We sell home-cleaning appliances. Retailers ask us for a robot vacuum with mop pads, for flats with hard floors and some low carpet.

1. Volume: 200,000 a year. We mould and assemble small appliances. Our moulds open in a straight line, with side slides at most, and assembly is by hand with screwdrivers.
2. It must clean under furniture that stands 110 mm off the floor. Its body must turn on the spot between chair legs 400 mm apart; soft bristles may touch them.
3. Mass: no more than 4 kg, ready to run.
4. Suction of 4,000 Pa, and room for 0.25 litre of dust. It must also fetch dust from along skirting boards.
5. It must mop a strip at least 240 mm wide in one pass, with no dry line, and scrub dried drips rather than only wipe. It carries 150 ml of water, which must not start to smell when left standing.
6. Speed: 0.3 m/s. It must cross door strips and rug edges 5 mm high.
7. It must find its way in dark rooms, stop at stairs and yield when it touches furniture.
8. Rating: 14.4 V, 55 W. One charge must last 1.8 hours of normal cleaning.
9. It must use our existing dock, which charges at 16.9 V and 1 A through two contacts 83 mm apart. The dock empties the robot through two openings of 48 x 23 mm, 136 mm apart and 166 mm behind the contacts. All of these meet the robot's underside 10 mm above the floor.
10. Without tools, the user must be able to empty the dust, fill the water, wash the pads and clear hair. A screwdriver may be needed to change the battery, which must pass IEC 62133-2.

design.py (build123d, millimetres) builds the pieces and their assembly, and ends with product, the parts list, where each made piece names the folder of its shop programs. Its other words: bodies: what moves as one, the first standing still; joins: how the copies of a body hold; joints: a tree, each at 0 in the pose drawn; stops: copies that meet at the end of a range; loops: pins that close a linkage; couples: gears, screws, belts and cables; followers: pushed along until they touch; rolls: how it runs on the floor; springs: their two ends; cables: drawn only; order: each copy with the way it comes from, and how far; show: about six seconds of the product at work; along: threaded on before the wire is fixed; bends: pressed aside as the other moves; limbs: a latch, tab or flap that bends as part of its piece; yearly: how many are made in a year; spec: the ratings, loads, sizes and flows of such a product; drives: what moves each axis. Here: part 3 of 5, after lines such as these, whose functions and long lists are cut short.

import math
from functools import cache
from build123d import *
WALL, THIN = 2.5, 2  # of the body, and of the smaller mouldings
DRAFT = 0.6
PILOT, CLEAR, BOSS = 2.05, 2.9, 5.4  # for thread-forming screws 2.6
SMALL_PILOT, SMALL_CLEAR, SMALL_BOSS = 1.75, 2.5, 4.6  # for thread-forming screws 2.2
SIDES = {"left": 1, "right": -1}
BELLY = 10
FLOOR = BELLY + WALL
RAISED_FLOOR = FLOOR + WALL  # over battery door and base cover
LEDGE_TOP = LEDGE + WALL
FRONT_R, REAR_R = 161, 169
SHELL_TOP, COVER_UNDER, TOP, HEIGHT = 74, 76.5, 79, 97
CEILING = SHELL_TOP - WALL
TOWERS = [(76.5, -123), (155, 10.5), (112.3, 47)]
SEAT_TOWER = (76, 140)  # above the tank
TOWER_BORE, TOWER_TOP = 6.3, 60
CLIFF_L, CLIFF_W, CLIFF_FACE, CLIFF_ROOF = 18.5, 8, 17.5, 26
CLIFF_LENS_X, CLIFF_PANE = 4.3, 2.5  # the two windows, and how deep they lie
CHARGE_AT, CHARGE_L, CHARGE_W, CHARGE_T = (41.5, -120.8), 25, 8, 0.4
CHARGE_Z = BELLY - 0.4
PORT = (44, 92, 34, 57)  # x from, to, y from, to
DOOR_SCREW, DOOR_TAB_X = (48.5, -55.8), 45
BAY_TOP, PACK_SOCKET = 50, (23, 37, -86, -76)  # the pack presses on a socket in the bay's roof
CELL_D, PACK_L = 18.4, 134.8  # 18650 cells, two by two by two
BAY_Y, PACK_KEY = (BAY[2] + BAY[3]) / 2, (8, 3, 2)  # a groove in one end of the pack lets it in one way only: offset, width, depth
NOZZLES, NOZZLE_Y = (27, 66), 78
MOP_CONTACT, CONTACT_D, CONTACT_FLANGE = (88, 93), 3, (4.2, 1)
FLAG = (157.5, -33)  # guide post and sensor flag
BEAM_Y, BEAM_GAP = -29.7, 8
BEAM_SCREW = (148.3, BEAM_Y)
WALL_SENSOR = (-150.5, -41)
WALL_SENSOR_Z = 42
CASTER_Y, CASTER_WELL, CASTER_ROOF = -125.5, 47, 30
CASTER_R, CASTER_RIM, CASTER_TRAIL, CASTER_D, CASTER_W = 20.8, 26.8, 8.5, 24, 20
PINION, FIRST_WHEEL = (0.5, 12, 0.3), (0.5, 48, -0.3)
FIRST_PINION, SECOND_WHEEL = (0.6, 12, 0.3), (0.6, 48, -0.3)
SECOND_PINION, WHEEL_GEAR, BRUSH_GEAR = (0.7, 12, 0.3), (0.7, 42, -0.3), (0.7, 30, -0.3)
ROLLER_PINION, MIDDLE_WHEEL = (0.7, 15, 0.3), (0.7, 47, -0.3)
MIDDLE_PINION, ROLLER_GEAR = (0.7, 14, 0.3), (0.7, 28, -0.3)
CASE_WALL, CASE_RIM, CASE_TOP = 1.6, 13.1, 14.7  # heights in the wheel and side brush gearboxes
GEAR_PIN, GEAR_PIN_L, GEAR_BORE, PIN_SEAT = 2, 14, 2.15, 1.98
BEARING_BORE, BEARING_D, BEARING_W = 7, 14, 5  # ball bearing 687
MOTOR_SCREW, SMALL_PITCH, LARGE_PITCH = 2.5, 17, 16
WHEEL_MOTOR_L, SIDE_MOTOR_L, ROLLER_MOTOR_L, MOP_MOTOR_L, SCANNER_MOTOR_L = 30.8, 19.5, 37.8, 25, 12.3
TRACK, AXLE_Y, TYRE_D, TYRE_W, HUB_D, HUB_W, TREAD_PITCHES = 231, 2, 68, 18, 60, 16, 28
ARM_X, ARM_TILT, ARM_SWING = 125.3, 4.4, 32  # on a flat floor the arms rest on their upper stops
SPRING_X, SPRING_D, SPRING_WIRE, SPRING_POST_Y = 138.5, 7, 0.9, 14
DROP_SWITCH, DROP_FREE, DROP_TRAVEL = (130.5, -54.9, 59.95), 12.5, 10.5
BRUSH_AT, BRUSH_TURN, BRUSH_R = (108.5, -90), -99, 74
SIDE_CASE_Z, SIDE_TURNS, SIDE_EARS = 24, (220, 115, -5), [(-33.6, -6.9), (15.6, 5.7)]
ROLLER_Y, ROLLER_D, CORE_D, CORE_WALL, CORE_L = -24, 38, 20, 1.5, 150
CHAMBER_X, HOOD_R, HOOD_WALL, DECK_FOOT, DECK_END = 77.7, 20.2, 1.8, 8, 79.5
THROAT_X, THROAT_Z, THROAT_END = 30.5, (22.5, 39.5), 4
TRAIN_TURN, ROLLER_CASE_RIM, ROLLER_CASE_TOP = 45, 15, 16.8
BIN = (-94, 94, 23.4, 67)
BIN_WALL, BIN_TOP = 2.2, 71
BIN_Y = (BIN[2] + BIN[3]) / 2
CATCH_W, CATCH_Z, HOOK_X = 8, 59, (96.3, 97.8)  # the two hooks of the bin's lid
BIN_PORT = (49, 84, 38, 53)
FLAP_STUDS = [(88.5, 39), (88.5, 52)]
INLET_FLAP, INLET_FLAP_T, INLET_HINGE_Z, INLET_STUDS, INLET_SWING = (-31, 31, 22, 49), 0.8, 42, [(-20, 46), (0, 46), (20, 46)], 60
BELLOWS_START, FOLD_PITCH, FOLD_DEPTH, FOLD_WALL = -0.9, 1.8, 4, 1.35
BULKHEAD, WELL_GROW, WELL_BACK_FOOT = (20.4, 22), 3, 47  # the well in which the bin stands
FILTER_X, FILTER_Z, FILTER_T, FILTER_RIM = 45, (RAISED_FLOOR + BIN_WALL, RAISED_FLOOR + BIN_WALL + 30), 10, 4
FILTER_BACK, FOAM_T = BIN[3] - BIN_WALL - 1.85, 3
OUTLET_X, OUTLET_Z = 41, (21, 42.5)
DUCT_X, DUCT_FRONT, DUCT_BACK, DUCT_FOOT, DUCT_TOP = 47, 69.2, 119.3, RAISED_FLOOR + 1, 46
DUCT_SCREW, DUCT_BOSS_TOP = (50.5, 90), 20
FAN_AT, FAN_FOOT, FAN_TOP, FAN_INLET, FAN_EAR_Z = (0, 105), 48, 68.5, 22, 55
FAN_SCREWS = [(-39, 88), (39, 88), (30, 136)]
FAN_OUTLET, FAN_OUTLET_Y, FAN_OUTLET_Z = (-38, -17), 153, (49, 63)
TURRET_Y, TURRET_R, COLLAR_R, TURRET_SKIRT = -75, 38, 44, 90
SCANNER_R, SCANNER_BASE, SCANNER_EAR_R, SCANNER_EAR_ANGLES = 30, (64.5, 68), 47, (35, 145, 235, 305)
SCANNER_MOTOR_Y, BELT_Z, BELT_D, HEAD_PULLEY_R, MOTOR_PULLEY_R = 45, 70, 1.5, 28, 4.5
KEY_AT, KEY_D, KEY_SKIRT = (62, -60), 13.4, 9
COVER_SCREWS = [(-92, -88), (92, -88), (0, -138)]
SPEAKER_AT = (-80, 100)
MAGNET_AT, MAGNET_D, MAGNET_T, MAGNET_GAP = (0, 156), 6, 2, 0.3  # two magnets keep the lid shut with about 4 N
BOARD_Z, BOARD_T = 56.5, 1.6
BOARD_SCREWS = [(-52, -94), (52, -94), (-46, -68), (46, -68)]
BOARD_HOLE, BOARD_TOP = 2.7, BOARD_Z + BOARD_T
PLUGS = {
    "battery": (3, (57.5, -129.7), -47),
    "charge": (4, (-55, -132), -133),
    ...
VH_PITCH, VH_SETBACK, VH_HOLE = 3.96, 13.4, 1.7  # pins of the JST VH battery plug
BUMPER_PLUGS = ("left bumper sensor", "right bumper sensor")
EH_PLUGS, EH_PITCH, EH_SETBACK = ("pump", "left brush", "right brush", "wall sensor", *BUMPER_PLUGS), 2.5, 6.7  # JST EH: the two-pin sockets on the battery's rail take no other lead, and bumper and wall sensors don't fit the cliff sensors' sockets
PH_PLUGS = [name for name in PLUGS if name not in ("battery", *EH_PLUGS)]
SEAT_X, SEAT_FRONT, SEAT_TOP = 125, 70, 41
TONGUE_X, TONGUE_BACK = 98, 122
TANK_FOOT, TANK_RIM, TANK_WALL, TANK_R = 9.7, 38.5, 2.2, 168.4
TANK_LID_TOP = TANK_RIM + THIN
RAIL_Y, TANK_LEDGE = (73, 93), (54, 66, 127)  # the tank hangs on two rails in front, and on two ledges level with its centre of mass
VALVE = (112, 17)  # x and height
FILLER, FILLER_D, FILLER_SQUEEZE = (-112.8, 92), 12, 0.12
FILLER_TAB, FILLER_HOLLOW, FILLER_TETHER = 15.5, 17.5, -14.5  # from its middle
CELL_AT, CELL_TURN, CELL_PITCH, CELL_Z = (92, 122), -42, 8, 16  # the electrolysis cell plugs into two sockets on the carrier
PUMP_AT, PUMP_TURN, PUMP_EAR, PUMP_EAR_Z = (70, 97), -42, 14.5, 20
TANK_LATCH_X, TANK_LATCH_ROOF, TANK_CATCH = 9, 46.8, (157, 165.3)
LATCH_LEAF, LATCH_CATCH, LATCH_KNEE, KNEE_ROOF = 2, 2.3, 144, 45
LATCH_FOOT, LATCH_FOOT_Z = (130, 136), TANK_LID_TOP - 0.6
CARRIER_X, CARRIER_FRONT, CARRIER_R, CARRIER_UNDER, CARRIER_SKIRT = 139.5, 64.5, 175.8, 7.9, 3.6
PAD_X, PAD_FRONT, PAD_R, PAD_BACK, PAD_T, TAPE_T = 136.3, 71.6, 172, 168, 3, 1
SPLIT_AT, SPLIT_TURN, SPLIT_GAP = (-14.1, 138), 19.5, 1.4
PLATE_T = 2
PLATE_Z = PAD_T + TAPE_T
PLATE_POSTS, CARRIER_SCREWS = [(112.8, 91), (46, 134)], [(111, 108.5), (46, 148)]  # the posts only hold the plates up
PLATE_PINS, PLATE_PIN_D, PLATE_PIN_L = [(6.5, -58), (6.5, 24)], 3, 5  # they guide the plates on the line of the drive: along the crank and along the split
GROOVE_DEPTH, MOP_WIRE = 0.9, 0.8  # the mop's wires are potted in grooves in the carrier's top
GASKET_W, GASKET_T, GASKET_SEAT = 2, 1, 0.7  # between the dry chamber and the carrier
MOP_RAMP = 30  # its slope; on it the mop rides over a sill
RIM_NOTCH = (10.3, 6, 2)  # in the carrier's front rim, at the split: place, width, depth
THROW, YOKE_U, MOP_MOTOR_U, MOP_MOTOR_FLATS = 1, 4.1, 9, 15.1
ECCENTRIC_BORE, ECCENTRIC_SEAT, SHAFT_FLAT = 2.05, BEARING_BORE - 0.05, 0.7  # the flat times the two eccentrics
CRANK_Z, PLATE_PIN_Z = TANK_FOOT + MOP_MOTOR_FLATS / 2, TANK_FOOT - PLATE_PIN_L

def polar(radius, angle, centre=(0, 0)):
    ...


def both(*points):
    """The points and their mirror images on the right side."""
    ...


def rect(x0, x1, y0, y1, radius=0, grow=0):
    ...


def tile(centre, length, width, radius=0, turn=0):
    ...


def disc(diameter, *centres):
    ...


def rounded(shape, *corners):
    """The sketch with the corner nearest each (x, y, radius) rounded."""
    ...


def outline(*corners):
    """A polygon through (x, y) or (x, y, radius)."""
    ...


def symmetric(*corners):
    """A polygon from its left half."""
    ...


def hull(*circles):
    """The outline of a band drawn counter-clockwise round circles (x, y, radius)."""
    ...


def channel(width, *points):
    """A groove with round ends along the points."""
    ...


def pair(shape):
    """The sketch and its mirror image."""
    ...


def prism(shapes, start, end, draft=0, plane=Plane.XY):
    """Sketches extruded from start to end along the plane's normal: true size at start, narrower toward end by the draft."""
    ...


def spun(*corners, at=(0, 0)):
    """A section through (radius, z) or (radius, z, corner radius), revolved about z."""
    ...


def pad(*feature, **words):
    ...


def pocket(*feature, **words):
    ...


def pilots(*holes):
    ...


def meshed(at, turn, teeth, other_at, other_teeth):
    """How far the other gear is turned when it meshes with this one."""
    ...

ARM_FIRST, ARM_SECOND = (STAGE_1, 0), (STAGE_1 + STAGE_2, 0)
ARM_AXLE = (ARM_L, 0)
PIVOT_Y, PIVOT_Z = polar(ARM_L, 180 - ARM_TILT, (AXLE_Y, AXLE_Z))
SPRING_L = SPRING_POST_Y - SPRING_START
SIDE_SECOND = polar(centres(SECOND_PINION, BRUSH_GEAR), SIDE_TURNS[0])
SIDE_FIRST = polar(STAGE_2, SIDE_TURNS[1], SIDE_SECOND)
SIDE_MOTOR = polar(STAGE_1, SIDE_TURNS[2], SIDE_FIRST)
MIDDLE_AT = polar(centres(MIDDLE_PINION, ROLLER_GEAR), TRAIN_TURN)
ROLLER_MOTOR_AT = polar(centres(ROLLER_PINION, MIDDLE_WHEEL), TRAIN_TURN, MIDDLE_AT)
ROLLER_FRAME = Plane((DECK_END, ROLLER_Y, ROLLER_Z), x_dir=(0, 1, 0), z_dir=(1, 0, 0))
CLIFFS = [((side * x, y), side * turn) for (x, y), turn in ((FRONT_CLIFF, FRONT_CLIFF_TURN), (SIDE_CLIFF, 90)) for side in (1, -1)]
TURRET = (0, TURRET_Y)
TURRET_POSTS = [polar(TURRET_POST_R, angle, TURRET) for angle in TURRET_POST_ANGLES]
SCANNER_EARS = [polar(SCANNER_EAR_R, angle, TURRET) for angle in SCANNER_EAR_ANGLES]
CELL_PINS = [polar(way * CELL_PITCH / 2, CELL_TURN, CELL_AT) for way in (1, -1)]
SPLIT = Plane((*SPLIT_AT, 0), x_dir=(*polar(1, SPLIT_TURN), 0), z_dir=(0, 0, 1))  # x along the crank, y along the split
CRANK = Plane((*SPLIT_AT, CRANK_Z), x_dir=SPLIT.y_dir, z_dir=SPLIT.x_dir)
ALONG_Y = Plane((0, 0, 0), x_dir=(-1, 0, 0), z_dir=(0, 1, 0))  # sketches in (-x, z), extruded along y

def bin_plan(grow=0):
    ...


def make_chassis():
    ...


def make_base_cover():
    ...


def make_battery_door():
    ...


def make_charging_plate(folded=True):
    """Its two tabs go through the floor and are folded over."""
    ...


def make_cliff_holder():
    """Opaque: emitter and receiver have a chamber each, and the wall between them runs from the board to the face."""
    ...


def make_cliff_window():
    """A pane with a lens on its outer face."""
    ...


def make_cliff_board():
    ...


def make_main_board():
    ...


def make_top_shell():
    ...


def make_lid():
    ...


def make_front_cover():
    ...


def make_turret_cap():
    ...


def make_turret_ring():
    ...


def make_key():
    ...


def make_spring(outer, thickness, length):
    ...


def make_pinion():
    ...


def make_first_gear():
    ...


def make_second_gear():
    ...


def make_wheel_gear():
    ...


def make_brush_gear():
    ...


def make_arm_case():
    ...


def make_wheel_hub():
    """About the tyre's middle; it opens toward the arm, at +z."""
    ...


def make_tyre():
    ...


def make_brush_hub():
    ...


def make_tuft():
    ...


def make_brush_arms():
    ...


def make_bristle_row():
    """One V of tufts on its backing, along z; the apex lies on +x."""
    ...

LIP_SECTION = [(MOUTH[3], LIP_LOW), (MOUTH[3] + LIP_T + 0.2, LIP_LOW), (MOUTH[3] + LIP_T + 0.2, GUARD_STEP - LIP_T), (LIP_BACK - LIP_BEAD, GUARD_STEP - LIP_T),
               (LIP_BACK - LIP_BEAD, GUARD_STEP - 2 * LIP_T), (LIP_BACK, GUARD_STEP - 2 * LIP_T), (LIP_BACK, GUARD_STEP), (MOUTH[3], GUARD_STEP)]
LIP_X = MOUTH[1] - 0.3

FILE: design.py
def make_lip():
    with BuildPart() as lip:
        pad(outline(*LIP_SECTION), -LIP_X, LIP_X, plane=Plane.YZ)
    return lip.part


FOLDS = [(THROAT_END + 0.3 + FOLD_PITCH * k, FOLD_DEPTH * (k % 2)) for k in range(9)]
BELLOWS_LIP = BIN[2] + 0.05


def bellows_tube(*sections):
    """Along z, which is the robot's y; sections as (place, growth over the throat)."""
    return [prism(rect(-THROAT_X, THROAT_X, *THROAT_Z, 3, a), y0, y1, math.degrees(math.atan2(a - b, y1 - y0)))[0] for (y0, a), (y1, b) in zip(sections, sections[1:])]


def bellows_core():
    return bellows_tube((BELLOWS_START, 0), *FOLDS, (BULKHEAD[0] - 0.4, -1.3), (BULKHEAD[1] + 0.1, -1.3), (BELLOWS_LIP, 2.2))

def make_bellows():
    """Silicone of 30 Shore, 0.55 thick in its folds. It lies in the bulkhead's slot and ends in a thin lip, which suction presses on the bin."""
    with BuildPart() as bellows:
        add(bellows_tube((BELLOWS_START, FOLD_WALL - 0.1), *[(y, grow + FOLD_WALL) for y, grow in FOLDS]))
        for grow, start, end in ((3, FOLDS[-1][0], BULKHEAD[0] - 0.2), (0, BULKHEAD[0] - 0.2, BULKHEAD[1] + 0.1), (3.6, BELLOWS_LIP - 0.65, BELLOWS_LIP)):
            pad(rect(-THROAT_X, THROAT_X, *THROAT_Z, 3, grow), start, end)
        add(bellows_tube((BULKHEAD[1] + 0.1, 0.3), (BELLOWS_LIP - 0.3, 3.2)))
        add(bellows_core(), mode=Mode.SUBTRACT)
    return bellows.part


def bin_windows(reach=5):
    """Inlet, with the holes for its flap's studs, and outlet. Their edges are bevelled, so that they ride over the seals."""
    front, back = BIN[2] + BIN_WALL + 0.5, BIN[3] - BIN_WALL - 0.2
    inlet = prism([rect(-THROAT_X, THROAT_X, *THROAT_Z, 3, -1.8), disc(2.4, *INLET_STUDS)], front, BIN[2] - reach, plane=ALONG_Y)
    inlet += prism(rect(-THROAT_X, THROAT_X, *THROAT_Z, 3, -1.8), BIN[2] + 0.5, BIN[2] - 0.3, -65, plane=ALONG_Y)
    outlet = prism(rect(-OUTLET_X, OUTLET_X, *OUTLET_Z, 3.5, -2.5), back, BIN[3] + reach, plane=ALONG_Y)
    outlet += prism(rect(-OUTLET_X, OUTLET_X, *OUTLET_Z, 3.5, -2.5), BIN[3] - 1, BIN[3] + 0.3, -63, plane=ALONG_Y)
    return inlet, outlet


def make_bin():
    floor, filter_front = RAISED_FLOOR + BIN_WALL, FILTER_BACK - FILTER_T - FOAM_T
    with BuildPart() as body:
        pad(bin_plan(), RAISED_FLOOR + 2.4, BIN_TOP, -0.5)
        pad(bin_plan(), RAISED_FLOOR + 2.4, RAISED_FLOOR, 26)  # leads it in past the seals
        pad(pair(rect(BIN[1] - 1, BIN[1] + 1.4, BIN_Y - CATCH_W / 2, BIN_Y + CATCH_W / 2)), BIN_TOP, CATCH_Z, 0.5)
        pocket(bin_plan(-BIN_WALL), floor, BIN_TOP, -0.5)
        guide = rect(FILTER_X + 0.3, FILTER_X + 1.8, filter_front - 1.8, BIN[3] - 1) + rect(FILTER_X - 2.5, FILTER_X + 1.8, filter_front - 1.8, filter_front - 0.3)
        pad(pair(guide), FILTER_Z[1], floor - 0.5, -0.5)
        pocket(pair(rect(*BIN_PORT, 2)), RAISED_FLOOR, floor)
        pocket(disc(2.4, *both(*FLAP_STUDS)), RAISED_FLOOR, floor)
        for window in bin_windows():
            add(window, mode=Mode.SUBTRACT)
    return body.part


def make_inlet_flap():
    """It hangs on the inside of the bin's front wall, which lies at z = 0. Suction bends it open, and it falls shut on the dirt."""
    with BuildPart() as flap:
        pad(rect(*INLET_FLAP, 2), 0, INLET_FLAP_T)
        add([spun((0, 0), (1.2, 0), (1.2, -BIN_WALL), (1.6, -BIN_WALL), (1, -BIN_WALL - 0.8), (0, -BIN_WALL - 0.8), at=stud) for stud in INLET_STUDS])
    return flap.part


def make_foam_filter():
    """Coarse open-cell foam, which keeps grit and fluff off the pleats."""
    return die_cut(rect(-FILTER_X, FILTER_X, *FILTER_Z, 1), FOAM_T)


def hook_windows():
    """The room over each barb of the bin's lid."""
    return prism(pair(rect(BIN[1] + 0.5, HOOK_X[0] + 0.15, BIN_Y - CATCH_W / 2 - 0.5, BIN_Y + CATCH_W / 2 + 0.5)), CATCH_Z - 0.1, BIN_TOP + WALL, -0.5)


def make_bin_lid():
    spread = (BIN_TOP - RAISED_FLOOR) * math.tan(math.radians(0.5))
    grips = [tile((0, BIN_Y + way * 8), 60, 14, 3) for way in (-1, 1)]
    catch, across = CATCH_Z - 0.1, (BIN_Y - CATCH_W + 1, BIN_Y + CATCH_W - 1)
    barb = outline((BIN[1] + 0.55, catch), (BIN[1] + 0.6, catch - 0.5), (HOOK_X[0] + 0.4, catch - 3), (HOOK_X[0] + 0.4, catch))
    with BuildPart() as lid:
        pad(bin_plan(spread), BIN_TOP, BIN_TOP + WALL)
        pad(bin_plan(spread - BIN_WALL - 0.05), BIN_TOP, BIN_TOP - 5, 0.5)
        pocket(bin_plan(spread - BIN_WALL - 1.5), BIN_TOP - 5, BIN_TOP, 0.5)
        pad(tile((0, BIN_Y), 63.6, 33.6, 4.8), BIN_TOP, BIN_TOP - 9, 2)  # two finger wells with a bar between
        pad(pair(tile((FILTER_X - 7, FILTER_BACK - FILTER_T + 0.5), 1.4, 2 * FOAM_T + 1)), FILTER_Z[1] + 0.1, BIN_TOP, -0.5)  # hold both filters down
        pad(pair(rect(BIN[1], HOOK_X[1], *across)), BIN_TOP, BIN_TOP + WALL)
        pad(pair(rect(*HOOK_X, *across)), BIN_TOP, catch - 3, 0.5)
        pad(pair(barb), -BIN_Y - CATCH_W / 2, -BIN_Y + CATCH_W / 2, plane=Plane.XZ)
        add(hook_windows(), mode=Mode.SUBTRACT)
        pocket(grips, BIN_TOP + WALL, BIN_TOP - 7.2, 2)
    return lid.part


def make_flap():
    """The left one, about the port's middle; the other is turned half round."""
    x0, x1, y0, y1 = PORT
    centre, length, width = ((x0 + x1) / 2, (y0 + y1) / 2), x1 - x0 - 0.8, y1 - y0 - 0.8
    studs = [(x - centre[0], y - centre[1]) for x, y in FLAP_STUDS]
    with BuildPart() as flap:
        pad(tile((0, 0), length, width, 0.5), BELLY + 0.3, RAISED_FLOOR, DRAFT)
        pocket(rect(-length / 2 + 2, length / 2 - 6, -width / 2 + 2, width / 2 - 2, 1), RAISED_FLOOR, BELLY + 1.8, 2)
        add([spun((0, RAISED_FLOOR), (1.2, RAISED_FLOOR), (1.2, RAISED_FLOOR + BIN_WALL), (1.6, RAISED_FLOOR + BIN_WALL), (0.8, RAISED_FLOOR + BIN_WALL + 1.8), (0, RAISED_FLOOR + BIN_WALL + 1.8), at=stud) for stud in studs])
    return flap.part


def duct_window(reach=3):
    return prism(rect(-OUTLET_X, OUTLET_X, *OUTLET_Z, 2), DUCT_FRONT + THIN + 0.5, DUCT_FRONT - reach, plane=ALONG_Y)


def duct_plan(grow=0):
    return symmetric((DUCT_X + grow, DUCT_FRONT - grow, max(3 + grow, 1)), (DUCT_X + grow, 97 + 0.4 * grow, 10 + grow), (24 + 0.4 * grow, DUCT_BACK + grow, 10 + grow))


def make_fan_duct():
    feet = both(DUCT_SCREW)
    with BuildPart() as duct:
        pad(duct_plan(), DUCT_FOOT, DUCT_TOP, 0.5)
        pad(disc(BOSS + 3.8, *feet), DUCT_FOOT, DUCT_BOSS_TOP + THIN, 1)
        pad(disc(BOSS, *FAN_SCREWS[:2]), FAN_EAR_Z - 2, DUCT_TOP, -DRAFT)
        pocket(duct_plan(-THIN), DUCT_FOOT, DUCT_TOP - WALL, 0.5)
        pocket(disc(BOSS + 0.5, *feet), DUCT_FOOT, DUCT_BOSS_TOP, 1)
        pocket(disc(CLEAR, *feet), DUCT_BOSS_TOP, DUCT_BOSS_TOP + THIN)
        pocket(disc(FAN_INLET, FAN_AT), DUCT_TOP - WALL, DUCT_TOP)
        pilots(FAN_SCREWS[:2], FAN_EAR_Z - 2, DUCT_TOP)
        add(duct_window(), mode=Mode.SUBTRACT)
    return duct.part


def die_cut(shape, thickness):
    with BuildPart() as piece:
        pad(shape, 0, thickness)
    return piece.part


def make_duct_seal():
    """Soft polyurethane foam with a sliding skin, 8 kPa at 30 %: it presses on the bin with 6 N."""
    return die_cut(rect(-OUTLET_X, OUTLET_X, *OUTLET_Z, 2, 3.5) - rect(-OUTLET_X, OUTLET_X, *OUTLET_Z, 2), 3)


def make_duct_gasket():
    return die_cut(duct_plan() - duct_plan(-4), 1.5)


def make_filter_seal():
    return die_cut(rect(-FILTER_X, FILTER_X, *FILTER_Z, 1) - rect(-FILTER_X, FILTER_X, *FILTER_Z, FILTER_RIM + 1, -FILTER_RIM), 3)


def make_inlet_seal():
    return die_cut(disc(FAN_INLET + 8) - disc(FAN_INLET), 3)


def make_exhaust_collar():
    return die_cut(rect(*FAN_OUTLET, *FAN_OUTLET_Z, 1, 4.5) - rect(*FAN_OUTLET, *FAN_OUTLET_Z, 2, -1.5), 6)


def make_fan_mount():
    return die_cut(disc(9) - disc(3), 2)


# ================================================================ tank and mop
def tank_outline(grow=0, rail=0):
    tongue = symmetric((TONGUE_X + 3.2 - rail - grow, SEAT_FRONT - 10), (TONGUE_X + 3.2 - rail - grow, 96 + rail - 0.45 * grow, 12 - grow), (70.9 - 0.4 * grow, TONGUE_BACK + 0.8 - grow, 20 - grow))
    return (disc(2 * (TANK_R + grow)) & rect(-SEAT_X + 0.7, SEAT_X - 0.7, SEAT_FRONT + 0.6, 200, 0, grow)) - tongue


def tank_plan(grow=0):
    """Under its lid: the wall steps back from the chassis' two ledges."""
    x0, x1, back = TANK_LEDGE
    return tank_outline(grow) - pair(rect(x0 - 0.8, x1 + 0.8, TONGUE_BACK - 12, back + 0.6, 1, -grow))


def dry_chamber(grow=0):
    return SPLIT * rect(-9, MOP_MOTOR_U + 31, -11, 11, 3, grow)


def valve_hole(reach=2):
    return prism(disc(6.06, (-VALVE[0], VALVE[1])), SEAT_FRONT + TANK_WALL + 1, SEAT_FRONT - reach, plane=ALONG_Y)


def make_tank():
    floor, posts, screws = TANK_FOOT + TANK_WALL, both(*PLATE_POSTS), both(*CARRIER_SCREWS)
    motor_top = TANK_FOOT + MOP_MOTOR_FLATS
    with BuildPart() as tank:  # inside
        pad(tank_plan(), TANK_RIM, TANK_FOOT, 0.5)
        pocket(tank_plan(-TANK_WALL), TANK_RIM, floor, 0.5)
        pad(dry_chamber(1.6), TANK_FOOT, motor_top + 3.6, DRAFT)
        pad(disc(14.6, *posts), TANK_FOOT, TANK_FOOT + 4.8, DRAFT)
        pad(tile(CELL_AT, 18.6, 10.6, 3.6, CELL_TURN), TANK_FOOT, CELL_Z, DRAFT)
        pad(disc(SMALL_BOSS + 0.4, *screws), TANK_FOOT + 7, TANK_FOOT, -DRAFT)
        pocket(dry_chamber(), TANK_FOOT, motor_top + 2, DRAFT)
        pad([SPLIT * rect(u, u + 1.4, -7, 7) for u in (MOP_MOTOR_U + 4, MOP_MOTOR_U + 16)], motor_top + 2, motor_top)  # hold the motor down
        pocket(dry_chamber(GASKET_W + 0.1), TANK_FOOT, TANK_FOOT + GASKET_SEAT)
        pocket([tile(guide_pins(side)[1], PLATE_PIN_D + 1, PLATE_PIN_D + 2 * THROW + 1, 1.5, SPLIT_TURN) for side in SIDES.values()], TANK_FOOT, TANK_FOOT + 0.4)
        pocket(disc(11.6, *posts), TANK_FOOT, TANK_FOOT + 3)
        pocket(tile(CELL_AT, 15, 7, 2, CELL_TURN), TANK_FOOT, CELL_Z - THIN, DRAFT)
        pocket(disc(2, *CELL_PINS), TANK_FOOT, CELL_Z)
        pilots(screws, TANK_FOOT, TANK_FOOT + 5.5, SMALL_PILOT)
        add(valve_hole(), mode=Mode.SUBTRACT)
    return tank.part


def filler_outline(play=0):
    """The plug's head with its pull tab and its tether, about its middle."""
    return disc(FILLER_D + 2.6 + 2 * play) + rect(-4, 4, 0, FILLER_TAB, 2, play) + hull((0, FILLER_TETHER, 2.5 + play), (0, 0, 2.5 + play))


def make_tank_lid():
    hollow, stud, seat_z = (FILLER[0], FILLER[1] + FILLER_HOLLOW), (FILLER[0], FILLER[1] + FILLER_TETHER), TANK_LID_TOP - 1
    with BuildPart() as lid:
        pad(tank_outline(0, 2.4), TANK_RIM, TANK_LID_TOP)
        pad(tank_plan(-TANK_WALL - 0.15) - tank_plan(-TANK_WALL - 1.35), TANK_RIM, TANK_RIM - 2)  # locates it for the weld
        pad(disc(FILLER_D + 3.4, FILLER) + disc(FILLER_D + 3.4, hollow) + disc(6, stud), TANK_RIM, TANK_RIM - 3)
        pocket(rect(-TANK_LATCH_X, TANK_LATCH_X, *LATCH_FOOT, 0, 0.05), TANK_LID_TOP, LATCH_FOOT_Z)
        pocket(Pos(*FILLER) * filler_outline(0.2), TANK_LID_TOP, seat_z)
        pocket(disc(FILLER_D, hollow), TANK_LID_TOP, TANK_LID_TOP - 3.5, 10)  # for a finger under the tab
        pocket(disc(3, stud), TANK_LID_TOP, seat_z - 2.5)
        pocket(disc(FILLER_D, FILLER), TANK_LID_TOP, TANK_RIM - 3)
    return lid.part


def make_filler_plug():
    bore = FILLER_D / 2
    with BuildPart() as plug:
        pad(filler_outline(), 0, 1)
        add(spun((0, 0), (bore + FILLER_SQUEEZE, 0), (bore + FILLER_SQUEEZE, -3.5), (bore - 0.4, -4.5), (bore - 1.5, -4.5), (bore - 1.5, -0.3), (0, -0.3)))
        pad(disc(3.3, (0, FILLER_TETHER)), 0, -2.2)
        pocket(disc(1), -1, 1)  # lets air in
    return plug.part


def make_tank_latch():
    """Its section in the robot's (y, z), along z. It lets go at about 6 N on its tab."""
    leaf, catch, (front, heel) = TANK_LATCH_ROOF - 0.3, TANK_CATCH[1] - 0.15, LATCH_FOOT
    barb, under = TANK_LATCH_ROOF + LATCH_CATCH, leaf - LATCH_LEAF
    section = outline((front, LATCH_FOOT_Z), (heel, LATCH_FOOT_Z), (heel, TANK_LID_TOP + 0.3), (LATCH_KNEE + 2, under, 3), (REAR_R + 0.8, under), (REAR_R + 1.9, 29), (REAR_R + 4.6, 29, 0.6), (REAR_R + 4.6, 31), (REAR_R + 3.5, 32),
                      (REAR_R + 2.6, leaf, 1.5), (catch, leaf), (catch, barb), (catch - 0.6, barb), (catch - 7, leaf), (LATCH_KNEE + 1.5, leaf, 3), (heel - 1.8, TANK_LID_TOP + 1.9), (front, TANK_LID_TOP + 1.9))
    with BuildPart() as latch:
        pad(section, 0, TANK_LATCH_X, 0.5)
        pad(section, 0, -TANK_LATCH_X, 0.5)
    return latch.part


def socket_bore(reach=1):
    return prism(disc(4, (0, VALVE[1])), -5.6, reach, plane=ALONG_Y)


def make_tank_socket():
    """From the back of the seat's wall."""
    with BuildPart() as socket:
        pad(rect(-5, 5, -7, 0, 1), VALVE[1] - 1, FLOOR, 0.5)
        pad(rect(-5, 5, -7, 0, 1), VALVE[1] - 1, VALVE[1] + 4.5, 0.5)
        pad(disc(3.6, (0, -4.2)), VALVE[1] + 4.5, VALVE[1] + 10, DRAFT)
        pocket(disc(1.6, (0, -4.2)), VALVE[1], VALVE[1] + 10)
        add(socket_bore(), mode=Mode.SUBTRACT)
    return socket.part


def mop_outline(half_width, front, radius, back, corner):
    shape = disc(2 * radius) & rect(-half_width, half_width, front, back)
    side = math.sqrt(radius**2 - half_width**2)
    return rounded(shape, *[(way * half_width, y, r) for way in (-1, 1) for y, r in ((front, corner), (side, corner + 8))])


def half_pad(side, inset=0):
    shape = mop_outline(PAD_X - inset, PAD_FRONT + inset, PAD_R - inset, PAD_BACK - inset, 13 - inset) & (SPLIT * rect(side * (SPLIT_GAP / 2 + inset), side * 200, -150, 150))
    ends = [(SPLIT_AT[0] + (SPLIT_AT[1] - y) * math.tan(math.radians(SPLIT_TURN)), y, 2.5) for y in (PAD_FRONT, PAD_BACK)]
    return rounded(shape, *ends)


def drip_holes(side, diameter):
    return disc(diameter, *[(side * x, NOZZLE_Y) for x in NOZZLES])


def on_split(u, v):
    return tuple(SPLIT.from_local_coords((u, v)))[:2]


def guide_pins(side):
    return [on_split(side * u, v) for u, v in PLATE_PINS]


def prongs(side, reach=2.4):
    """The yoke of a plate, on both sides of its bearing."""
    return [SPLIT * rect(side * (YOKE_U - 2), side * (YOKE_U + 2.7), way * (BEARING_D / 2 + 0.05), way * (BEARING_D / 2 + reach)) for way in (-1, 1)]


# From each rivet to its socket of the cell, and on from there to under the motor's terminals.
CELL_GROOVES = [[MOP_CONTACT, (98, 104), CELL_PINS[0]], [(-MOP_CONTACT[0], MOP_CONTACT[1]), (-66, 106), (62, 106), CELL_PINS[1]]]
MOTOR_GROOVES = [[*way, on_split(MOP_MOTOR_U + 35, v), on_split(MOP_MOTOR_U + 28, v)] for way, v in (([CELL_PINS[0], (96, 130), (56, 156)], 6.6), ([CELL_PINS[1], (62, 142), (40, 142)], -6.6))]


def make_carrier():
    def skirt(grow):
        return mop_outline(PAD_X + 1.2 + grow, PAD_FRONT - 1.6 - grow, PAD_R + 1.5 + grow, PAD_BACK + 1.5 + grow, 14 + grow)

    with BuildPart() as carrier:
        pad(mop_outline(CARRIER_X, CARRIER_FRONT, CARRIER_R, 180, 16), CARRIER_UNDER, TANK_FOOT)
        pad(skirt(1.8), CARRIER_UNDER, CARRIER_SKIRT, 3)
        # the ramp runs down to the skirt's lower edge, and the skirt's corners are cut back to it
        front, toe = CARRIER_FRONT + 0.3, PAD_FRONT - 2
        pad(rect(front, toe, CARRIER_SKIRT, CARRIER_UNDER), -CARRIER_X + 17, CARRIER_X - 17, plane=Plane.YZ)
        under_ramp = outline((front - 1, CARRIER_SKIRT), (toe, CARRIER_SKIRT), (front - 1, CARRIER_SKIRT + (toe - front + 1) * math.tan(math.radians(MOP_RAMP))))
        pocket(under_ramp, -CARRIER_X - 1, CARRIER_X + 1, plane=Plane.YZ)
        pad(pair(rect(28.4, 29.8, PAD_BACK + 2, 173)), CARRIER_UNDER, CARRIER_SKIRT + 1.5)
        pocket(skirt(0), CARRIER_SKIRT, CARRIER_UNDER, 1)
        x, width, depth = RIM_NOTCH
        pocket(outline((-x - width / 2, CARRIER_SKIRT), (-x + width / 2, CARRIER_SKIRT), (-x, CARRIER_SKIRT + depth)), CARRIER_FRONT, PAD_FRONT, plane=ALONG_Y)
        # at the two ends of the motor
        cheeks = [SPLIT * rect(u, u + 1.4, -half, half) for u, half in ((MOP_MOTOR_U - 1.4, 9), (MOP_MOTOR_U + MOP_MOTOR_L, 5.2))]
        pad(cheeks, TANK_FOOT, CRANK_Z + 2, 0.5)
        pad(disc(5, *both(MOP_CONTACT), *CELL_PINS), CARRIER_UNDER, CARRIER_UNDER - 1.2)  # so that the holes for rivets and sockets are blind
        pocket(hull((0, 0, 3.1), (0, 5, 3.2)), MOP_MOTOR_U - 2, MOP_MOTOR_U + 27, plane=CRANK)
        pocket(SPLIT * rect(-YOKE_U - 3.3, YOKE_U + 3.3, -11.5, 11.5, 0.5), CARRIER_UNDER, TANK_FOOT)
        lead_in = outline((CARRIER_FRONT, TANK_FOOT - 1.1), (CARRIER_FRONT + 4, TANK_FOOT), (CARRIER_FRONT, TANK_FOOT))
        for x, _ in both(MOP_CONTACT):  # lifts the spring contacts as the mop slides in
            pocket(lead_in, x - 3, x + 3, plane=Plane.YZ)
        pocket([tile(at, PLATE_PIN_D + 0.1, PLATE_PIN_D + 2 * THROW + 0.5, 1.5, SPLIT_TURN) for side in SIDES.values() for at in guide_pins(side)], CARRIER_UNDER, TANK_FOOT)
        pocket([tile(at, BOSS + 0.4, BOSS + 2 * THROW + 0.3, 2.8, SPLIT_TURN) for at in both(*PLATE_POSTS)], CARRIER_UNDER, TANK_FOOT)
        pocket([drip_holes(side, 6) for side in SIDES.values()], CARRIER_UNDER, TANK_FOOT)
        pocket(disc(SMALL_CLEAR, *both(*CARRIER_SCREWS)), CARRIER_UNDER, TANK_FOOT)
        for groove in CELL_GROOVES + MOTOR_GROOVES:
            pocket(channel(MOP_WIRE + 0.6, *groove), TANK_FOOT, TANK_FOOT - GROOVE_DEPTH)
        pocket(disc(6.2, *both(MOP_CONTACT)), TANK_FOOT, TANK_FOOT - 0.7)
        pocket(disc(2.05, *both(MOP_CONTACT)) + disc(3.05, *CELL_PINS), TANK_FOOT, CARRIER_UNDER - 0.2)
    return carrier.part


def make_crank_seal():
    """A soft membrane that shuts the dry chamber: its rim is bonded under the carrier, and the prongs pass through it."""
    return die_cut(SPLIT * rect(-15, 15, -18.5, 18.5, 4) - [prong for side in SIDES.values() for prong in prongs(side, 3.1)], 0.5)


def make_chamber_gasket():
    return die_cut(dry_chamber(GASKET_W) - dry_chamber(), GASKET_T)


def mop_plate(side):
    top, rubs = PLATE_Z + PLATE_T, CARRIER_UNDER - 0.1
    posts = [(side * x, y) for x, y in PLATE_POSTS]
    with BuildPart() as plate:
        pad(half_pad(side, 0.5), PLATE_Z, rubs - 1)
        pocket(half_pad(side, 1.9), top, rubs)
        pad(disc(3, *[(side * x, y) for x, y in ((45, 84), (125, 84), (45, 115), (80, 108), (54, 156), (105, 124), (76, 142))]), top, rubs)
        pad(disc(PLATE_PIN_D + 3, *guide_pins(side)), top, rubs)
        pad(disc(BOSS - 0.4, *posts), TANK_FOOT + 0.15, top, -DRAFT)
        pad(prongs(side), CRANK_Z + 3.5, top - 0.5, -0.5)
        pad(prongs(side, 3.1), TANK_FOOT - 0.7, top - 0.5, -0.5)
        pocket(disc(PLATE_PIN_D - 0.04, *guide_pins(side)), rubs, PLATE_PIN_Z)
        pocket(drip_holes(side, 6), PLATE_Z, rubs)
        pocket(disc(7, *[(side * x, y) for x, y in CARRIER_SCREWS]), PLATE_Z, top)  # for the driver
        pilots(posts, TANK_FOOT + 0.15, PLATE_Z + 0.8, SMALL_PILOT)
    return plate.part


def make_left_plate():
    return mop_plate(1)


def make_right_plate():
    return mop_plate(-1)


def make_left_tape():
    return die_cut(half_pad(1, 0.5) & rect(-200, 200, NOZZLE_Y + 5, 200), TAPE_T)


def make_right_tape():
    return die_cut(half_pad(-1, 0.5) & rect(-200, 200, NOZZLE_Y + 5, 200), TAPE_T)


def make_left_pad():
    return die_cut(half_pad(1), PAD_T)


def make_right_pad():
    return die_cut(half_pad(-1), PAD_T)


def eccentric_bore():
    return disc(ECCENTRIC_BORE) & rect(-2, SHAFT_FLAT + 0.025, -2, 2)


def make_eccentric():
    """From the crank's middle; its throw lies on +y."""
    with BuildPart() as eccentric:
        pad(disc(BEARING_BORE + 2, (0, THROW)), 0, YOKE_U - BEARING_W / 2)
        pad(disc(ECCENTRIC_SEAT, (0, THROW)), 0, YOKE_U + BEARING_W / 2)
        pocket(eccentric_bore(), 0, YOKE_U + BEARING_W / 2)
    return eccentric.part


def pan_head(diameter, height):
    add(spun((0, 0), (diameter / 2, 0), (diameter / 2, height, 0.6 * height), (0, height)))
    pocket(tile((0, 0), 0.6 * diameter, 0.14 * diameter) + tile((0, 0), 0.14 * diameter, 0.6 * diameter), height, 0.4 * height)


def make_tapping_screw(thread, length, flange=0):
    with BuildPart() as screw:
        pan_head(1.9 * thread, 0.83 * thread)
        add(spun((0, 0), (thread / 2, 0), (thread / 2, 0.8 * thread - length), (0.1 * thread, -length), (0, -length)))
        if flange:
            pad(disc(flange), 0, 0.5)
    return screw.part


def make_motor_screw():
    with BuildPart() as screw:
        pan_head(2 * MOTOR_SCREW, 2.1)
        add(spun((0, 0), (MOTOR_SCREW / 2, 0), (MOTOR_SCREW / 2, -4.7), (0.95, -5), (0, -5)))
    return screw.part


def make_pin(diameter, length, bevel=None):
    with BuildPart() as pin:
        pad(disc(diameter), 0, length)
        chamfer(pin.edges().filter_by(GeomType.CIRCLE), bevel or diameter / 10)
    return pin.part


def make_ring(bore, outside, width):
    with BuildPart() as ring:
        pad(disc(outside) - disc(bore), 0, width)
        chamfer(ring.edges().filter_by(GeomType.CIRCLE).group_by(SortBy.RADIUS)[-1], 0.2)
    return ring.part


def make_magnet():
    return make_pin(MAGNET_D, MAGNET_T, 0.15)


def make_motor(diameter, length, boss, pitch=0, flats=0, shaft=2, tail=8):
    """A can motor: its front lies on z = 0, its screws on x, its terminals behind."""
    section = disc(diameter) & tile((0, 0), diameter + 1, flats or diameter + 1)
    with BuildPart() as motor:
        pad(section, 0, -length)
        fillet(motor.faces().sort_by(Axis.Z)[-1].edges(), 0.8)
        pad(disc(boss), 0, 1.5)
        pad(disc(boss - 0.2), -length, -length - 1.5)
        pad(pair(tile((0.33 * diameter, 0), 0.4, 2.4)), -length, -length - 3)
        pocket(disc(shaft + 0.04), -tail, 2)
        if pitch:
            pocket(disc(MOTOR_SCREW, *both((pitch / 2, 0))), 0, -4)
    return motor.part


def make_motor_shaft(diameter, reach, tail=8, flat=0):
    with BuildPart() as shaft:
        pad(disc(diameter), 0.1 - tail, reach)
        chamfer(shaft.edges().group_by(Axis.Z)[-1], 0.2)
        if flat:
            pocket(rect(flat, diameter, -diameter, diameter), MOP_MOTOR_U - YOKE_U - BEARING_W / 2, reach)
    return shaft.part


def make_encoder():
    """The board with two Hall sensors and its socket, on the wheel motor's terminals."""
    with BuildPart() as encoder:
        pad(disc(23) - disc(4), -3, -4.2)
        pad([tile(polar(7.5, angle), 1.5, 4, 0, angle) for angle in (225, 315)] + [tile((0, 9), 13, 4)], -4.2, -7)
    return encoder.part


def make_magnet_disc():
    with BuildPart() as magnet:
        pad(disc(12) - disc(1.98), -4.7, -7)
    return magnet.part


def make_drop_switch():
    """Subminiature microswitch: its lever lies at +y and is hinged at -x."""
    with BuildPart() as case:
        pad(rect(-6.4, 6.4, -1.5, 5), -2.9, 2.9)
        pad([tile((x, -3.25), 0.5, 3.5) for x in (-5.08, 0, 5.08)], -0.6, 0.6)
        pocket(disc(2, *both((3.25, 0))), -2.9, 2.9)
        pocket(disc(1.3, (-5.4, 5.3)), -1.7, 1.7)
    return case.part


def make_drop_lever():
    with BuildPart() as lever:
        pad(disc(1.2) + rect(0, 10.8, -0.15, 0.15), -1.6, 1.6)
    return lever.part


def make_beam_sensor():
    """Slotted optical switch: it bridges the bumper's flag, and its ear points to -x."""
    ear = (BEAM_SCREW[0] - FLAG[0], BEAM_SCREW[1] - BEAM_Y)
    with BuildPart() as sensor:
        pad(pair(rect(BEAM_GAP / 2, BEAM_GAP / 2 + 2, -2.4, 2.4)), 0, 7)
        pad(tile((0, 0), BEAM_GAP + 4, 4.8) + hull((*ear, 2.4), (-2, 0, 2.3)), 7, 9)
        pocket(disc(SMALL_CLEAR, ear), 7, 9)
    return sensor.part


def make_wall_sensor():
    with BuildPart() as sensor:
        pad(tile((0, 0), 6, 7.4), LEDGE_TOP, WALL_SENSOR_Z + 7)
        pad(disc(4.4, (0, WALL_SENSOR_Z - 3), (0, WALL_SENSOR_Z + 3)), 0, -4, plane=Plane.YZ)
    return sensor.part


def make_battery():
    """Eight 18650 cells and their protection board in a shrunk sleeve, along z."""
    with BuildPart() as pack:
        pad(tile((0, 0), 2 * CELL_D + 0.4, 2 * CELL_D + 0.4, CELL_D / 2), -PACK_L / 2, PACK_L / 2)
        chamfer(pack.faces().filter_by(Plane.XY).edges(), 1)
        pocket(tile((PACK_KEY[0], 0), PACK_KEY[1], 3 * CELL_D), PACK_L / 2, PACK_L / 2 - PACK_KEY[2])
    return pack.part


def make_battery_socket():
    """Three leaf contacts that press on the pack's top."""
    x0, x1, y0, y1 = PACK_SOCKET
    with BuildPart() as socket:
        pad(rect(*PACK_SOCKET, 0, 2), BAY_TOP, BAY_TOP + 1)
        pad(rect(*PACK_SOCKET), BAY_TOP, BOARD_Z - 0.8)
        pad([tile(((x0 + x1) / 2 + 4 * k, (y0 + y1) / 2), 2.4, 5) for k in (-1, 0, 1)], BAY_TOP, FLOOR + 2 * CELL_D + 0.4)
    return socket.part


def make_plug(pins, pitch=2, height=4.8, depth=7.6, ends=3.9):
    """A keyed side-entry socket with its plug in it: the mouth faces +x."""
    width = (pins - 1) * pitch + ends
    with BuildPart() as plug:
        pad(rect(-depth, 0, -width / 2, width / 2), 0, height)
        pad(rect(0, 2, 0.4 - width / 2, width / 2 - 0.4), 0.4, height - 0.3)
        pocket(rect(-depth / 2, 0, 1.2 - width / 2, width / 2 - 1.2), height - 0.5, height)
    return plug.part


def make_tact_switch():
    with BuildPart() as body:
        pad(tile((0, 0), 6, 6), 0, 3.5)
        pocket(disc(3.7), 2.2, 3.5)
    return body.part


def make_tact_button():
    with BuildPart() as button:
        pad(disc(3.5), 2.45, 4.3)
        pad(tile((0, 0), 2.4, 2.4), 4.3, 7.3)
    return button.part


def make_speaker():
    with BuildPart() as speaker:
        add(spun((0, -5), (6.75, -5, 0.5), (6.75, -3.1), (11.4, -3.1), (12, -1.1), (14, -1.1), (14, 0), (12, 0), (11.2, -0.5), (4.9, -1.8), (0, -0.8)))
    return speaker.part


def make_blower():
    """Volute, outlet, ears and motor, about the impeller's axis."""
    def volute(grow):
        outlet = rect(FAN_OUTLET[0] - grow, FAN_OUTLET[1] + grow, 0, FAN_OUTLET_Y - FAN_AT[1] - grow)
        return hull((1.5, 0, 31 + grow), (-4.5, 0, 33.5 + grow)) + outlet

    ears = [(x - FAN_AT[0], y - FAN_AT[1]) for x, y in FAN_SCREWS]
    with BuildPart() as blower:
        pad(volute(0), FAN_FOOT, FAN_OUTLET_Z[1] + 1)
        pad([hull((x, y, 4.5), (0.7 * x, 0.7 * y, 6)) for x, y in ears], FAN_EAR_Z, FAN_EAR_Z + THIN)
        pad(disc(30), FAN_OUTLET_Z[1] + 1, FAN_TOP)
        pocket(volute(-1.5), FAN_FOOT + 2, FAN_OUTLET_Z[1] - 0.5)
        pocket(disc(FAN_INLET), FAN_FOOT, FAN_FOOT + 2)
        pocket(disc(3.04), FAN_OUTLET_Z[1] - 1, 68)
        pocket(disc(CLEAR, *ears), FAN_EAR_Z, FAN_EAR_Z + THIN)
    return blower.part


def make_blower_driver():
    return die_cut(disc(44) & tile((0, 0), 34, 46), 1.6)


def make_impeller():
    with BuildPart() as impeller:
        pad(disc(54), 60, 61.5)
        pad(disc(54) - disc(FAN_INLET), FAN_FOOT + 2.3, FAN_FOOT + 3.3)
        blade = (disc(41, (14, -14)) - disc(39, (14, -14))) & (disc(53) - disc(FAN_INLET + 1)) & rect(0, 30, 0, 30)
        pad([Rot(0, 0, angle) * blade for angle in range(0, 360, 40)], FAN_FOOT + 3.3, 60)
        pad(disc(3), 61.5, 67.9)
    return impeller.part


def make_filter():
    """Pleats in a frame; the air passes along z."""
    zigzag = [(-FILTER_X + 2 + 2 * k, FILTER_T - 1 if k % 2 else 1) for k in range(FILTER_X - 1)]
    with BuildPart() as cartridge:
        frame = rect(-FILTER_X, FILTER_X, *FILTER_Z)
        pad(frame - rect(-FILTER_X, FILTER_X, *FILTER_Z, 0, -FILTER_RIM), 0, FILTER_T)
        pad(outline(*[(x, z - 0.8) for x, z in zigzag], *[(x, z + 0.8) for x, z in reversed(zigzag)]), -FILTER_Z[0] - 2, -FILTER_Z[1] + 2, plane=Plane.XZ)
    return cartridge.part


def make_scanner_base():
    ears = [(x, y - TURRET_Y) for x, y in SCANNER_EARS]
    with BuildPart() as base:
        pad(hull((0, 0, SCANNER_R + 3), (0, SCANNER_MOTOR_Y, 13)), *SCANNER_BASE)
        pad([hull((x, y, 3.2), (0.6 * x, 0.6 * y, 6)) for x, y in ears], SCANNER_BASE[1] - THIN, SCANNER_BASE[1])
        pad(disc(20), SCANNER_BASE[1], SHELL_TOP + 2)  # bearing and power coil
        pocket(disc(SMALL_CLEAR, *ears), *SCANNER_BASE)
        pocket(disc(6.5, (0, SCANNER_MOTOR_Y)), *SCANNER_BASE)
    return base.part


def make_scanner_head():
    groove = HEAD_PULLEY_R - BELT_D / 2
    with BuildPart() as head:
        add(spun((10.05, SCANNER_BASE[1] + 0.1), (groove, SCANNER_BASE[1] + 0.1), (groove, BELT_Z + 1.2), (SCANNER_R, BELT_Z + 2), (SCANNER_R, HEIGHT - 4.5, 2), (0, HEIGHT - 4.5), (0, SHELL_TOP + 2.1), (10.05, SHELL_TOP + 2.1)))
        pocket(disc(8, (-11, 84.5)) + disc(6, (13, 84.5)), -20, -SCANNER_R, plane=ALONG_Y)  # receiver and laser
    return head.part


def make_scanner_pulley():
    with BuildPart() as pulley:
        pad(disc(2), -7.9, 4)
        pad(disc(2 * MOTOR_PULLEY_R - BELT_D), 4, 6.6)
    return pulley.part


def make_scanner_belt():
    def run(grow):
        return hull((0, 0, HEAD_PULLEY_R + grow), (0, SCANNER_MOTOR_Y, MOTOR_PULLEY_R + grow))

    return die_cut(run(BELT_D / 2) - run(-BELT_D / 2), BELT_D)


def make_pump():
    """Upright, its ears on x, its two barbs on top."""
    with BuildPart() as pump:
        pad(disc(20), PUMP_EAR_Z - 4.5, 36)
        pad(tile((0, 0), 21, 21, 6), 36, 47)
        pad(hull((-PUMP_EAR, 0, 3.2), (PUMP_EAR, 0, 3.2)), PUMP_EAR_Z, PUMP_EAR_Z + THIN)
        pad(disc(3.6, *both((5, 0))), 47, 52)
        pad([tile((x, 11), 2, 3) for x in (-3, 3)], 25, 25.5)
        pocket(disc(1.8, *both((5, 0))), 44, 52)
        pocket(disc(CLEAR, *both((PUMP_EAR, 0))), PUMP_EAR_Z, PUMP_EAR_Z + THIN)
    return pump.part


def make_valve():
    """Slit valve, which the pump's suction opens: from the tank's front, its spigot toward +z."""
    with BuildPart() as valve:
        add(spun((1, -7), (3, -7), (3, 0), (2.3, 0), (2.3, 6.2), (1.8, 7), (1, 7)))
    return valve.part

def make_electrolysis_cell():
    with BuildPart() as cell:
        pad(tile((0, 0), 16, 8, 1), 0, 2)
        pad([tile((0, y), 14, 0.6) for y in (-2, 0, 2)], 2, 14)
        pad(disc(2, *both((CELL_PITCH / 2, 0))), 0, TANK_FOOT - CELL_Z)
    return cell.part


def make_cell_socket():
    with BuildPart() as socket:
        add(spun((0, 0), (1.5, 0), (1.5, 5.5), (1.3, 5.5), (1, 5), (1, 1), (0, 1)))
    return socket.part


def make_spring_contact():
    with BuildPart() as pin:
        add(spun((0, TANK_FOOT), (1, TANK_FOOT, 0.6), (1, FLOOR), (0, FLOOR)))
        pad(disc(CONTACT_FLANGE[0]), FLOOR, FLOOR + CONTACT_FLANGE[1])  # shut in by the base cover
        pad(disc(CONTACT_D), FLOOR, RAISED_FLOOR + 4)
        pad(disc(1.2), RAISED_FLOOR + 4, RAISED_FLOOR + 6)
    return pin.part


def make_contact_rivet():
    with BuildPart() as rivet:
        add(spun((0, 0.7), (3, 0.7), (3, 0), (1, 0), (1, -1.2), (0, -1.2)))
    return rivet.part


# ================================================================ frames for the assembly
UPSIDE_DOWN = Rot(180, 0, 0)


def at(centre, z=0, turn=0):
    return Pos(*centre, z) * Rot(0, 0, turn)


def set_at(piece, centres, z=0, frames=(Location(),)):
    return [frame * at(centre, z) * piece for frame in frames for centre in centres]


def handed(point, side):
    return side * point[0], point[1]


def phases(turn, *stages):
    """How far each shaft of a train is turned, from the output back. A stage is (centre, wheel, next centre, pinion)."""
    turns = [turn]
    for centre, wheel, other_centre, pinion in stages:
        turns.append(meshed(centre, turns[-1], wheel, other_centre, pinion))
    return turns


def three_stages(frame, turn, wheel, output, second, first, motor):
    """The frames of output, second gear, first gear and motor shaft."""
    turns = phases(turn, (output, wheel, second, SECOND_PINION), (second, SECOND_WHEEL, first, FIRST_PINION), (first, FIRST_WHEEL, motor, PINION))
    return [frame * at(centre, 0, angle) for centre, angle in zip((output, second, first, motor), turns)]


ARMS = [Plane((side * ARM_X, PIVOT_Y, PIVOT_Z), x_dir=(0, *polar(1, -ARM_TILT)), z_dir=(side, 0, 0)).location for side in SIDES.values()]
WHEEL_TRAINS = [three_stages(arm, 0, WHEEL_GEAR, ARM_AXLE, ARM_SECOND, ARM_FIRST, (0, 0)) for arm in ARMS]
WHEELS = [arm * at(ARM_AXLE, TRACK / 2 - ARM_X) for arm in ARMS]
SIDE_CASES = [at(handed(BRUSH_AT, side), SIDE_CASE_Z) for side in SIDES.values()]
BRUSH_TURNS = (BRUSH_TURN, 180 - BRUSH_TURN)
BRUSHES = [at(centre, 0, turn) for centre, turn in zip(both(BRUSH_AT), BRUSH_TURNS)]
BRUSH_TRAINS = [three_stages(case, turn, BRUSH_GEAR, (0, 0), *[handed(centre, side) for centre in (SIDE_SECOND, SIDE_FIRST, SIDE_MOTOR)]) for case, turn, side in zip(SIDE_CASES, BRUSH_TURNS, SIDES.values())]
SIDE_MOTORS = [case * at(handed(SIDE_MOTOR, side), CASE_TOP, side * (SIDE_TURNS[2] + 90)) * UPSIDE_DOWN for case, side in zip(SIDE_CASES, SIDES.values())]
TRAINS = WHEEL_TRAINS + BRUSH_TRAINS
DECK_FACE = ROLLER_FRAME.location
ROLLER = DECK_FACE * Pos(0, 0, -DECK_END)
ROLLER_TRAIN = [DECK_FACE * at(centre, 0, turn) for centre, turn in zip(((0, 0), MIDDLE_AT, ROLLER_MOTOR_AT), phases(0, ((0, 0), ROLLER_GEAR, MIDDLE_AT, MIDDLE_PINION), (MIDDLE_AT, MIDDLE_WHEEL, ROLLER_MOTOR_AT, ROLLER_PINION)))]
IDLE_END, END_BEARING = ROLLER * UPSIDE_DOWN * Pos(0, 0, CORE_L / 2), ROLLER * UPSIDE_DOWN * Pos(0, 0, CHAMBER_X + 0.8)
DROP_SWITCHES = [Plane((side * DROP_SWITCH[0], *DROP_SWITCH[1:]), x_dir=(0, -1, 0), z_dir=(1, 0, 0)).location for side in SIDES.values()]
DROP_LEVERS = [switch * at((-5.4, 5.3), 0, DROP_FREE) for switch in DROP_SWITCHES]
CASTER_AXLE = Plane((0, CASTER_Y + CASTER_TRAIL, CASTER_D / 2), z_dir=(1, 0, 0)).location
ECCENTRICS = [CRANK.location, CRANK.location * UPSIDE_DOWN]
CRANK_BEARINGS = [eccentric * Pos(0, THROW, YOKE_U - BEARING_W / 2) for eccentric in ECCENTRICS]
MOP_MOTOR = CRANK.location * Pos(0, 0, MOP_MOTOR_U) * UPSIDE_DOWN
ROLLER_MOTOR = DECK_FACE * at(ROLLER_MOTOR_AT, 0, TRAIN_TURN + 90)
PUMP = at(PUMP_AT, 0, PUMP_TURN)
SCANNER_MOTOR = Pos(0, TURRET_Y + SCANNER_MOTOR_Y, SCANNER_BASE[0])
BIN_FRONT = Pos(0, BIN[2] + BIN_WALL, FILTER_Z[0]) * Rot(0.5, 0, 0) * Pos(0, 0, -FILTER_Z[0]) * ALONG_Y.location  # the inside of its drafted wall
PORT_AT = ((PORT[0] + PORT[1]) / 2, (PORT[2] + PORT[3]) / 2)


def sockets(pins, piece, series=PH_PLUGS):
    return [at(centre, BOARD_TOP, turn) * piece for name, (count, centre, turn) in PLUGS.items() if count == pins and name in series]


if __name__ == "__main__":
    screw_8, screw_10, small_screw = make_tapping_screw(2.6, 8), make_tapping_screw(2.6, 10), make_tapping_screw(2.2, 6.5)
    washer_screw, motor_screw, gear_pin = make_tapping_screw(2.2, 4.5, 7.5), make_motor_screw(), make_pin(GEAR_PIN, GEAR_PIN_L)
    inner_ring, outer_ring = make_ring(BEARING_BORE, 9.8, BEARING_W), make_ring(9.9, BEARING_D, BEARING_W)
    bearings = [arm * at(ARM_AXLE, -0.4 - BEARING_W) for arm in ARMS] + [DECK_FACE] + CRANK_BEARINGS
    pinion, first_gear, second_gear, wheel_gear, brush_gear = make_pinion(), make_first_gear(), make_second_gear(), make_wheel_gear(), make_brush_gear()
    arm_case, wheel_hub, tyre, wheel_spring = make_arm_case(), make_wheel_hub(), make_tyre(), make_spring(SPRING_D, SPRING_WIRE, SPRING_L)
    wheel_motor, wheel_shaft = Rot(0, 0, 90) * make_motor(24.4, WHEEL_MOTOR_L, 6.4, SMALL_PITCH, tail=WHEEL_MOTOR_L + 7.1), make_motor_shaft(2, 12.9, WHEEL_MOTOR_L + 7.1)
    side_motor, side_shaft = make_motor(32, SIDE_MOTOR_L, 6.4, SMALL_PITCH), make_motor_shaft(2, 5)
    brush_hub, brush_arms, tuft, row = make_brush_hub(), make_brush_arms(), make_tuft(), make_bristle_row()
    cliff_holder, cliff_window, cliff_board, flap, beam_sensor = make_cliff_holder(), make_cliff_window(), make_cliff_board(), make_flap(), make_beam_sensor()
    drop_switch, drop_lever, eccentric = make_drop_switch(), make_drop_lever(), make_eccentric()

    assembly = Compound(children=[
        # body
        Location() * make_chassis(),  # Chassis-1
        Location() * make_base_cover(),  # Base cover-1
        Location() * make_battery_door(),  # Battery door-1
        *set_at(UPSIDE_DOWN * small_screw, both(DOOR_SCREW), FLOOR + 0.6),  # Door screw
        Plane((0, BAY_Y, FLOOR + CELL_D + 0.2), x_dir=(0, 1, 0), z_dir=(1, 0, 0)).location * make_battery(),  # Battery-1
        Location() * make_battery_socket(),  # Battery socket-1
        *set_at(make_charging_plate(), both(CHARGE_AT), CHARGE_Z),  # Charging plate
        *[at(centre, CLIFF_FACE, turn) * cliff_holder for centre, turn in CLIFFS],  # Cliff holder
        *set_at(cliff_window, both((CLIFF_LENS_X, 0)), CLIFF_PANE, [at(centre, CLIFF_FACE, turn) for centre, turn in CLIFFS]),  # Cliff window
        *[at(centre, CLIFF_ROOF, turn) * UPSIDE_DOWN * cliff_board for centre, turn in CLIFFS],  # Cliff board
        *[at(centre, LEDGE_TOP, turn) * beam_sensor for centre, turn in zip(both((FLAG[0], BEAM_Y)), (0, 180))],  # Bumper sensor
        *set_at(small_screw, both(BEAM_SCREW), LEDGE_TOP + 9),  # Sensor screw
        at(WALL_SENSOR) * make_wall_sensor(),  # Wall sensor-1
        Pos(0, 0, BOARD_Z) * make_main_board(),  # Main board-1
        *set_at(small_screw, BOARD_SCREWS, BOARD_TOP),  # Board screw
        *sockets(2, make_plug(2), ["roller"]),  # Roller plug
        *sockets(2, make_plug(2), ["mop"]),  # Mop plug
        *sockets(2, make_plug(2), ["speaker"]),  # Speaker plug
        *sockets(2, make_plug(2), ["left drop switch", "right drop switch"]),  # Drop switch plug
        *sockets(3, make_plug(3)),  # Three-pin plug
        *sockets(4, make_plug(4)),  # Four-pin plug
        *sockets(5, make_plug(5)),  # Five-pin plug
        *sockets(6, make_plug(6)),  # Six-pin plug
        *sockets(7, make_plug(7)),  # Seven-pin plug
        *sockets(2, make_plug(2, EH_PITCH, 4.2, EH_SETBACK + 1.5, 2 * EH_PITCH), EH_PLUGS),  # Motor plug
        *sockets(3, make_plug(3, EH_PITCH, 4.2, EH_SETBACK + 1.5, 2 * EH_PITCH), BUMPER_PLUGS),  # Bumper plug
        *sockets(3, make_plug(3, EH_PITCH, 4.2, EH_SETBACK + 1.5, 2 * EH_PITCH), ["wall sensor"]),  # Wall plug
        at(PLUGS["battery"][1], BOARD_TOP, PLUGS["battery"][2]) * make_plug(3, VH_PITCH, 8.5, VH_SETBACK + 2),  # Battery plug-1
        *set_at(make_tact_switch(), both(KEY_AT), BOARD_TOP),  # Key switch
        *set_at(make_tact_button(), both(KEY_AT), BOARD_TOP),  # Key switch button
        *set_at(make_key(), both(KEY_AT), BOARD_TOP),  # Key
        # top
        Location() * make_top_shell(),  # Top shell-1
        *set_at(UPSIDE_DOWN * screw_10, both(*TOWERS, SEAT_TOWER), TOWER_TOP - WALL),  # Tower screw
        Location() * make_lid(),  # Lid-1
        at(MAGNET_AT, SHELL_TOP + MAGNET_GAP) * make_magnet(),  # Lid magnet-1
        at(MAGNET_AT, SHELL_TOP - MAGNET_T) * make_magnet(),  # Shell magnet-1
        Location() * make_front_cover(),  # Front cover-1
        *set_at(UPSIDE_DOWN * washer_screw, COVER_SCREWS, CEILING),  # Cover screw
        Location() * make_turret_cap(),  # Turret cap-1
        at(TURRET, HEIGHT - 0.5) * make_turret_ring(),  # Turret ring-1
        *set_at(UPSIDE_DOWN * make_tapping_screw(2.2, 8), TURRET_POSTS, TOP - WALL),  # Turret screw
        at(SPEAKER_AT, CEILING - 1) * make_speaker(),  # Speaker-1
        at(TURRET) * make_scanner_base(),  # Scanner base-1
        at(TURRET) * make_scanner_head(),  # Scanner head-1
        SCANNER_MOTOR * make_motor(24.4, SCANNER_MOTOR_L, 6.4),  # Scanner motor-1
        SCANNER_MOTOR * make_scanner_pulley(),  # Scanner pulley-1
        at(TURRET, BELT_Z - BELT_D / 2) * make_scanner_belt(),  # Scanner belt-1
        *set_at(UPSIDE_DOWN * small_screw, SCANNER_EARS, SCANNER_BASE[1] - THIN),  # Scanner screw
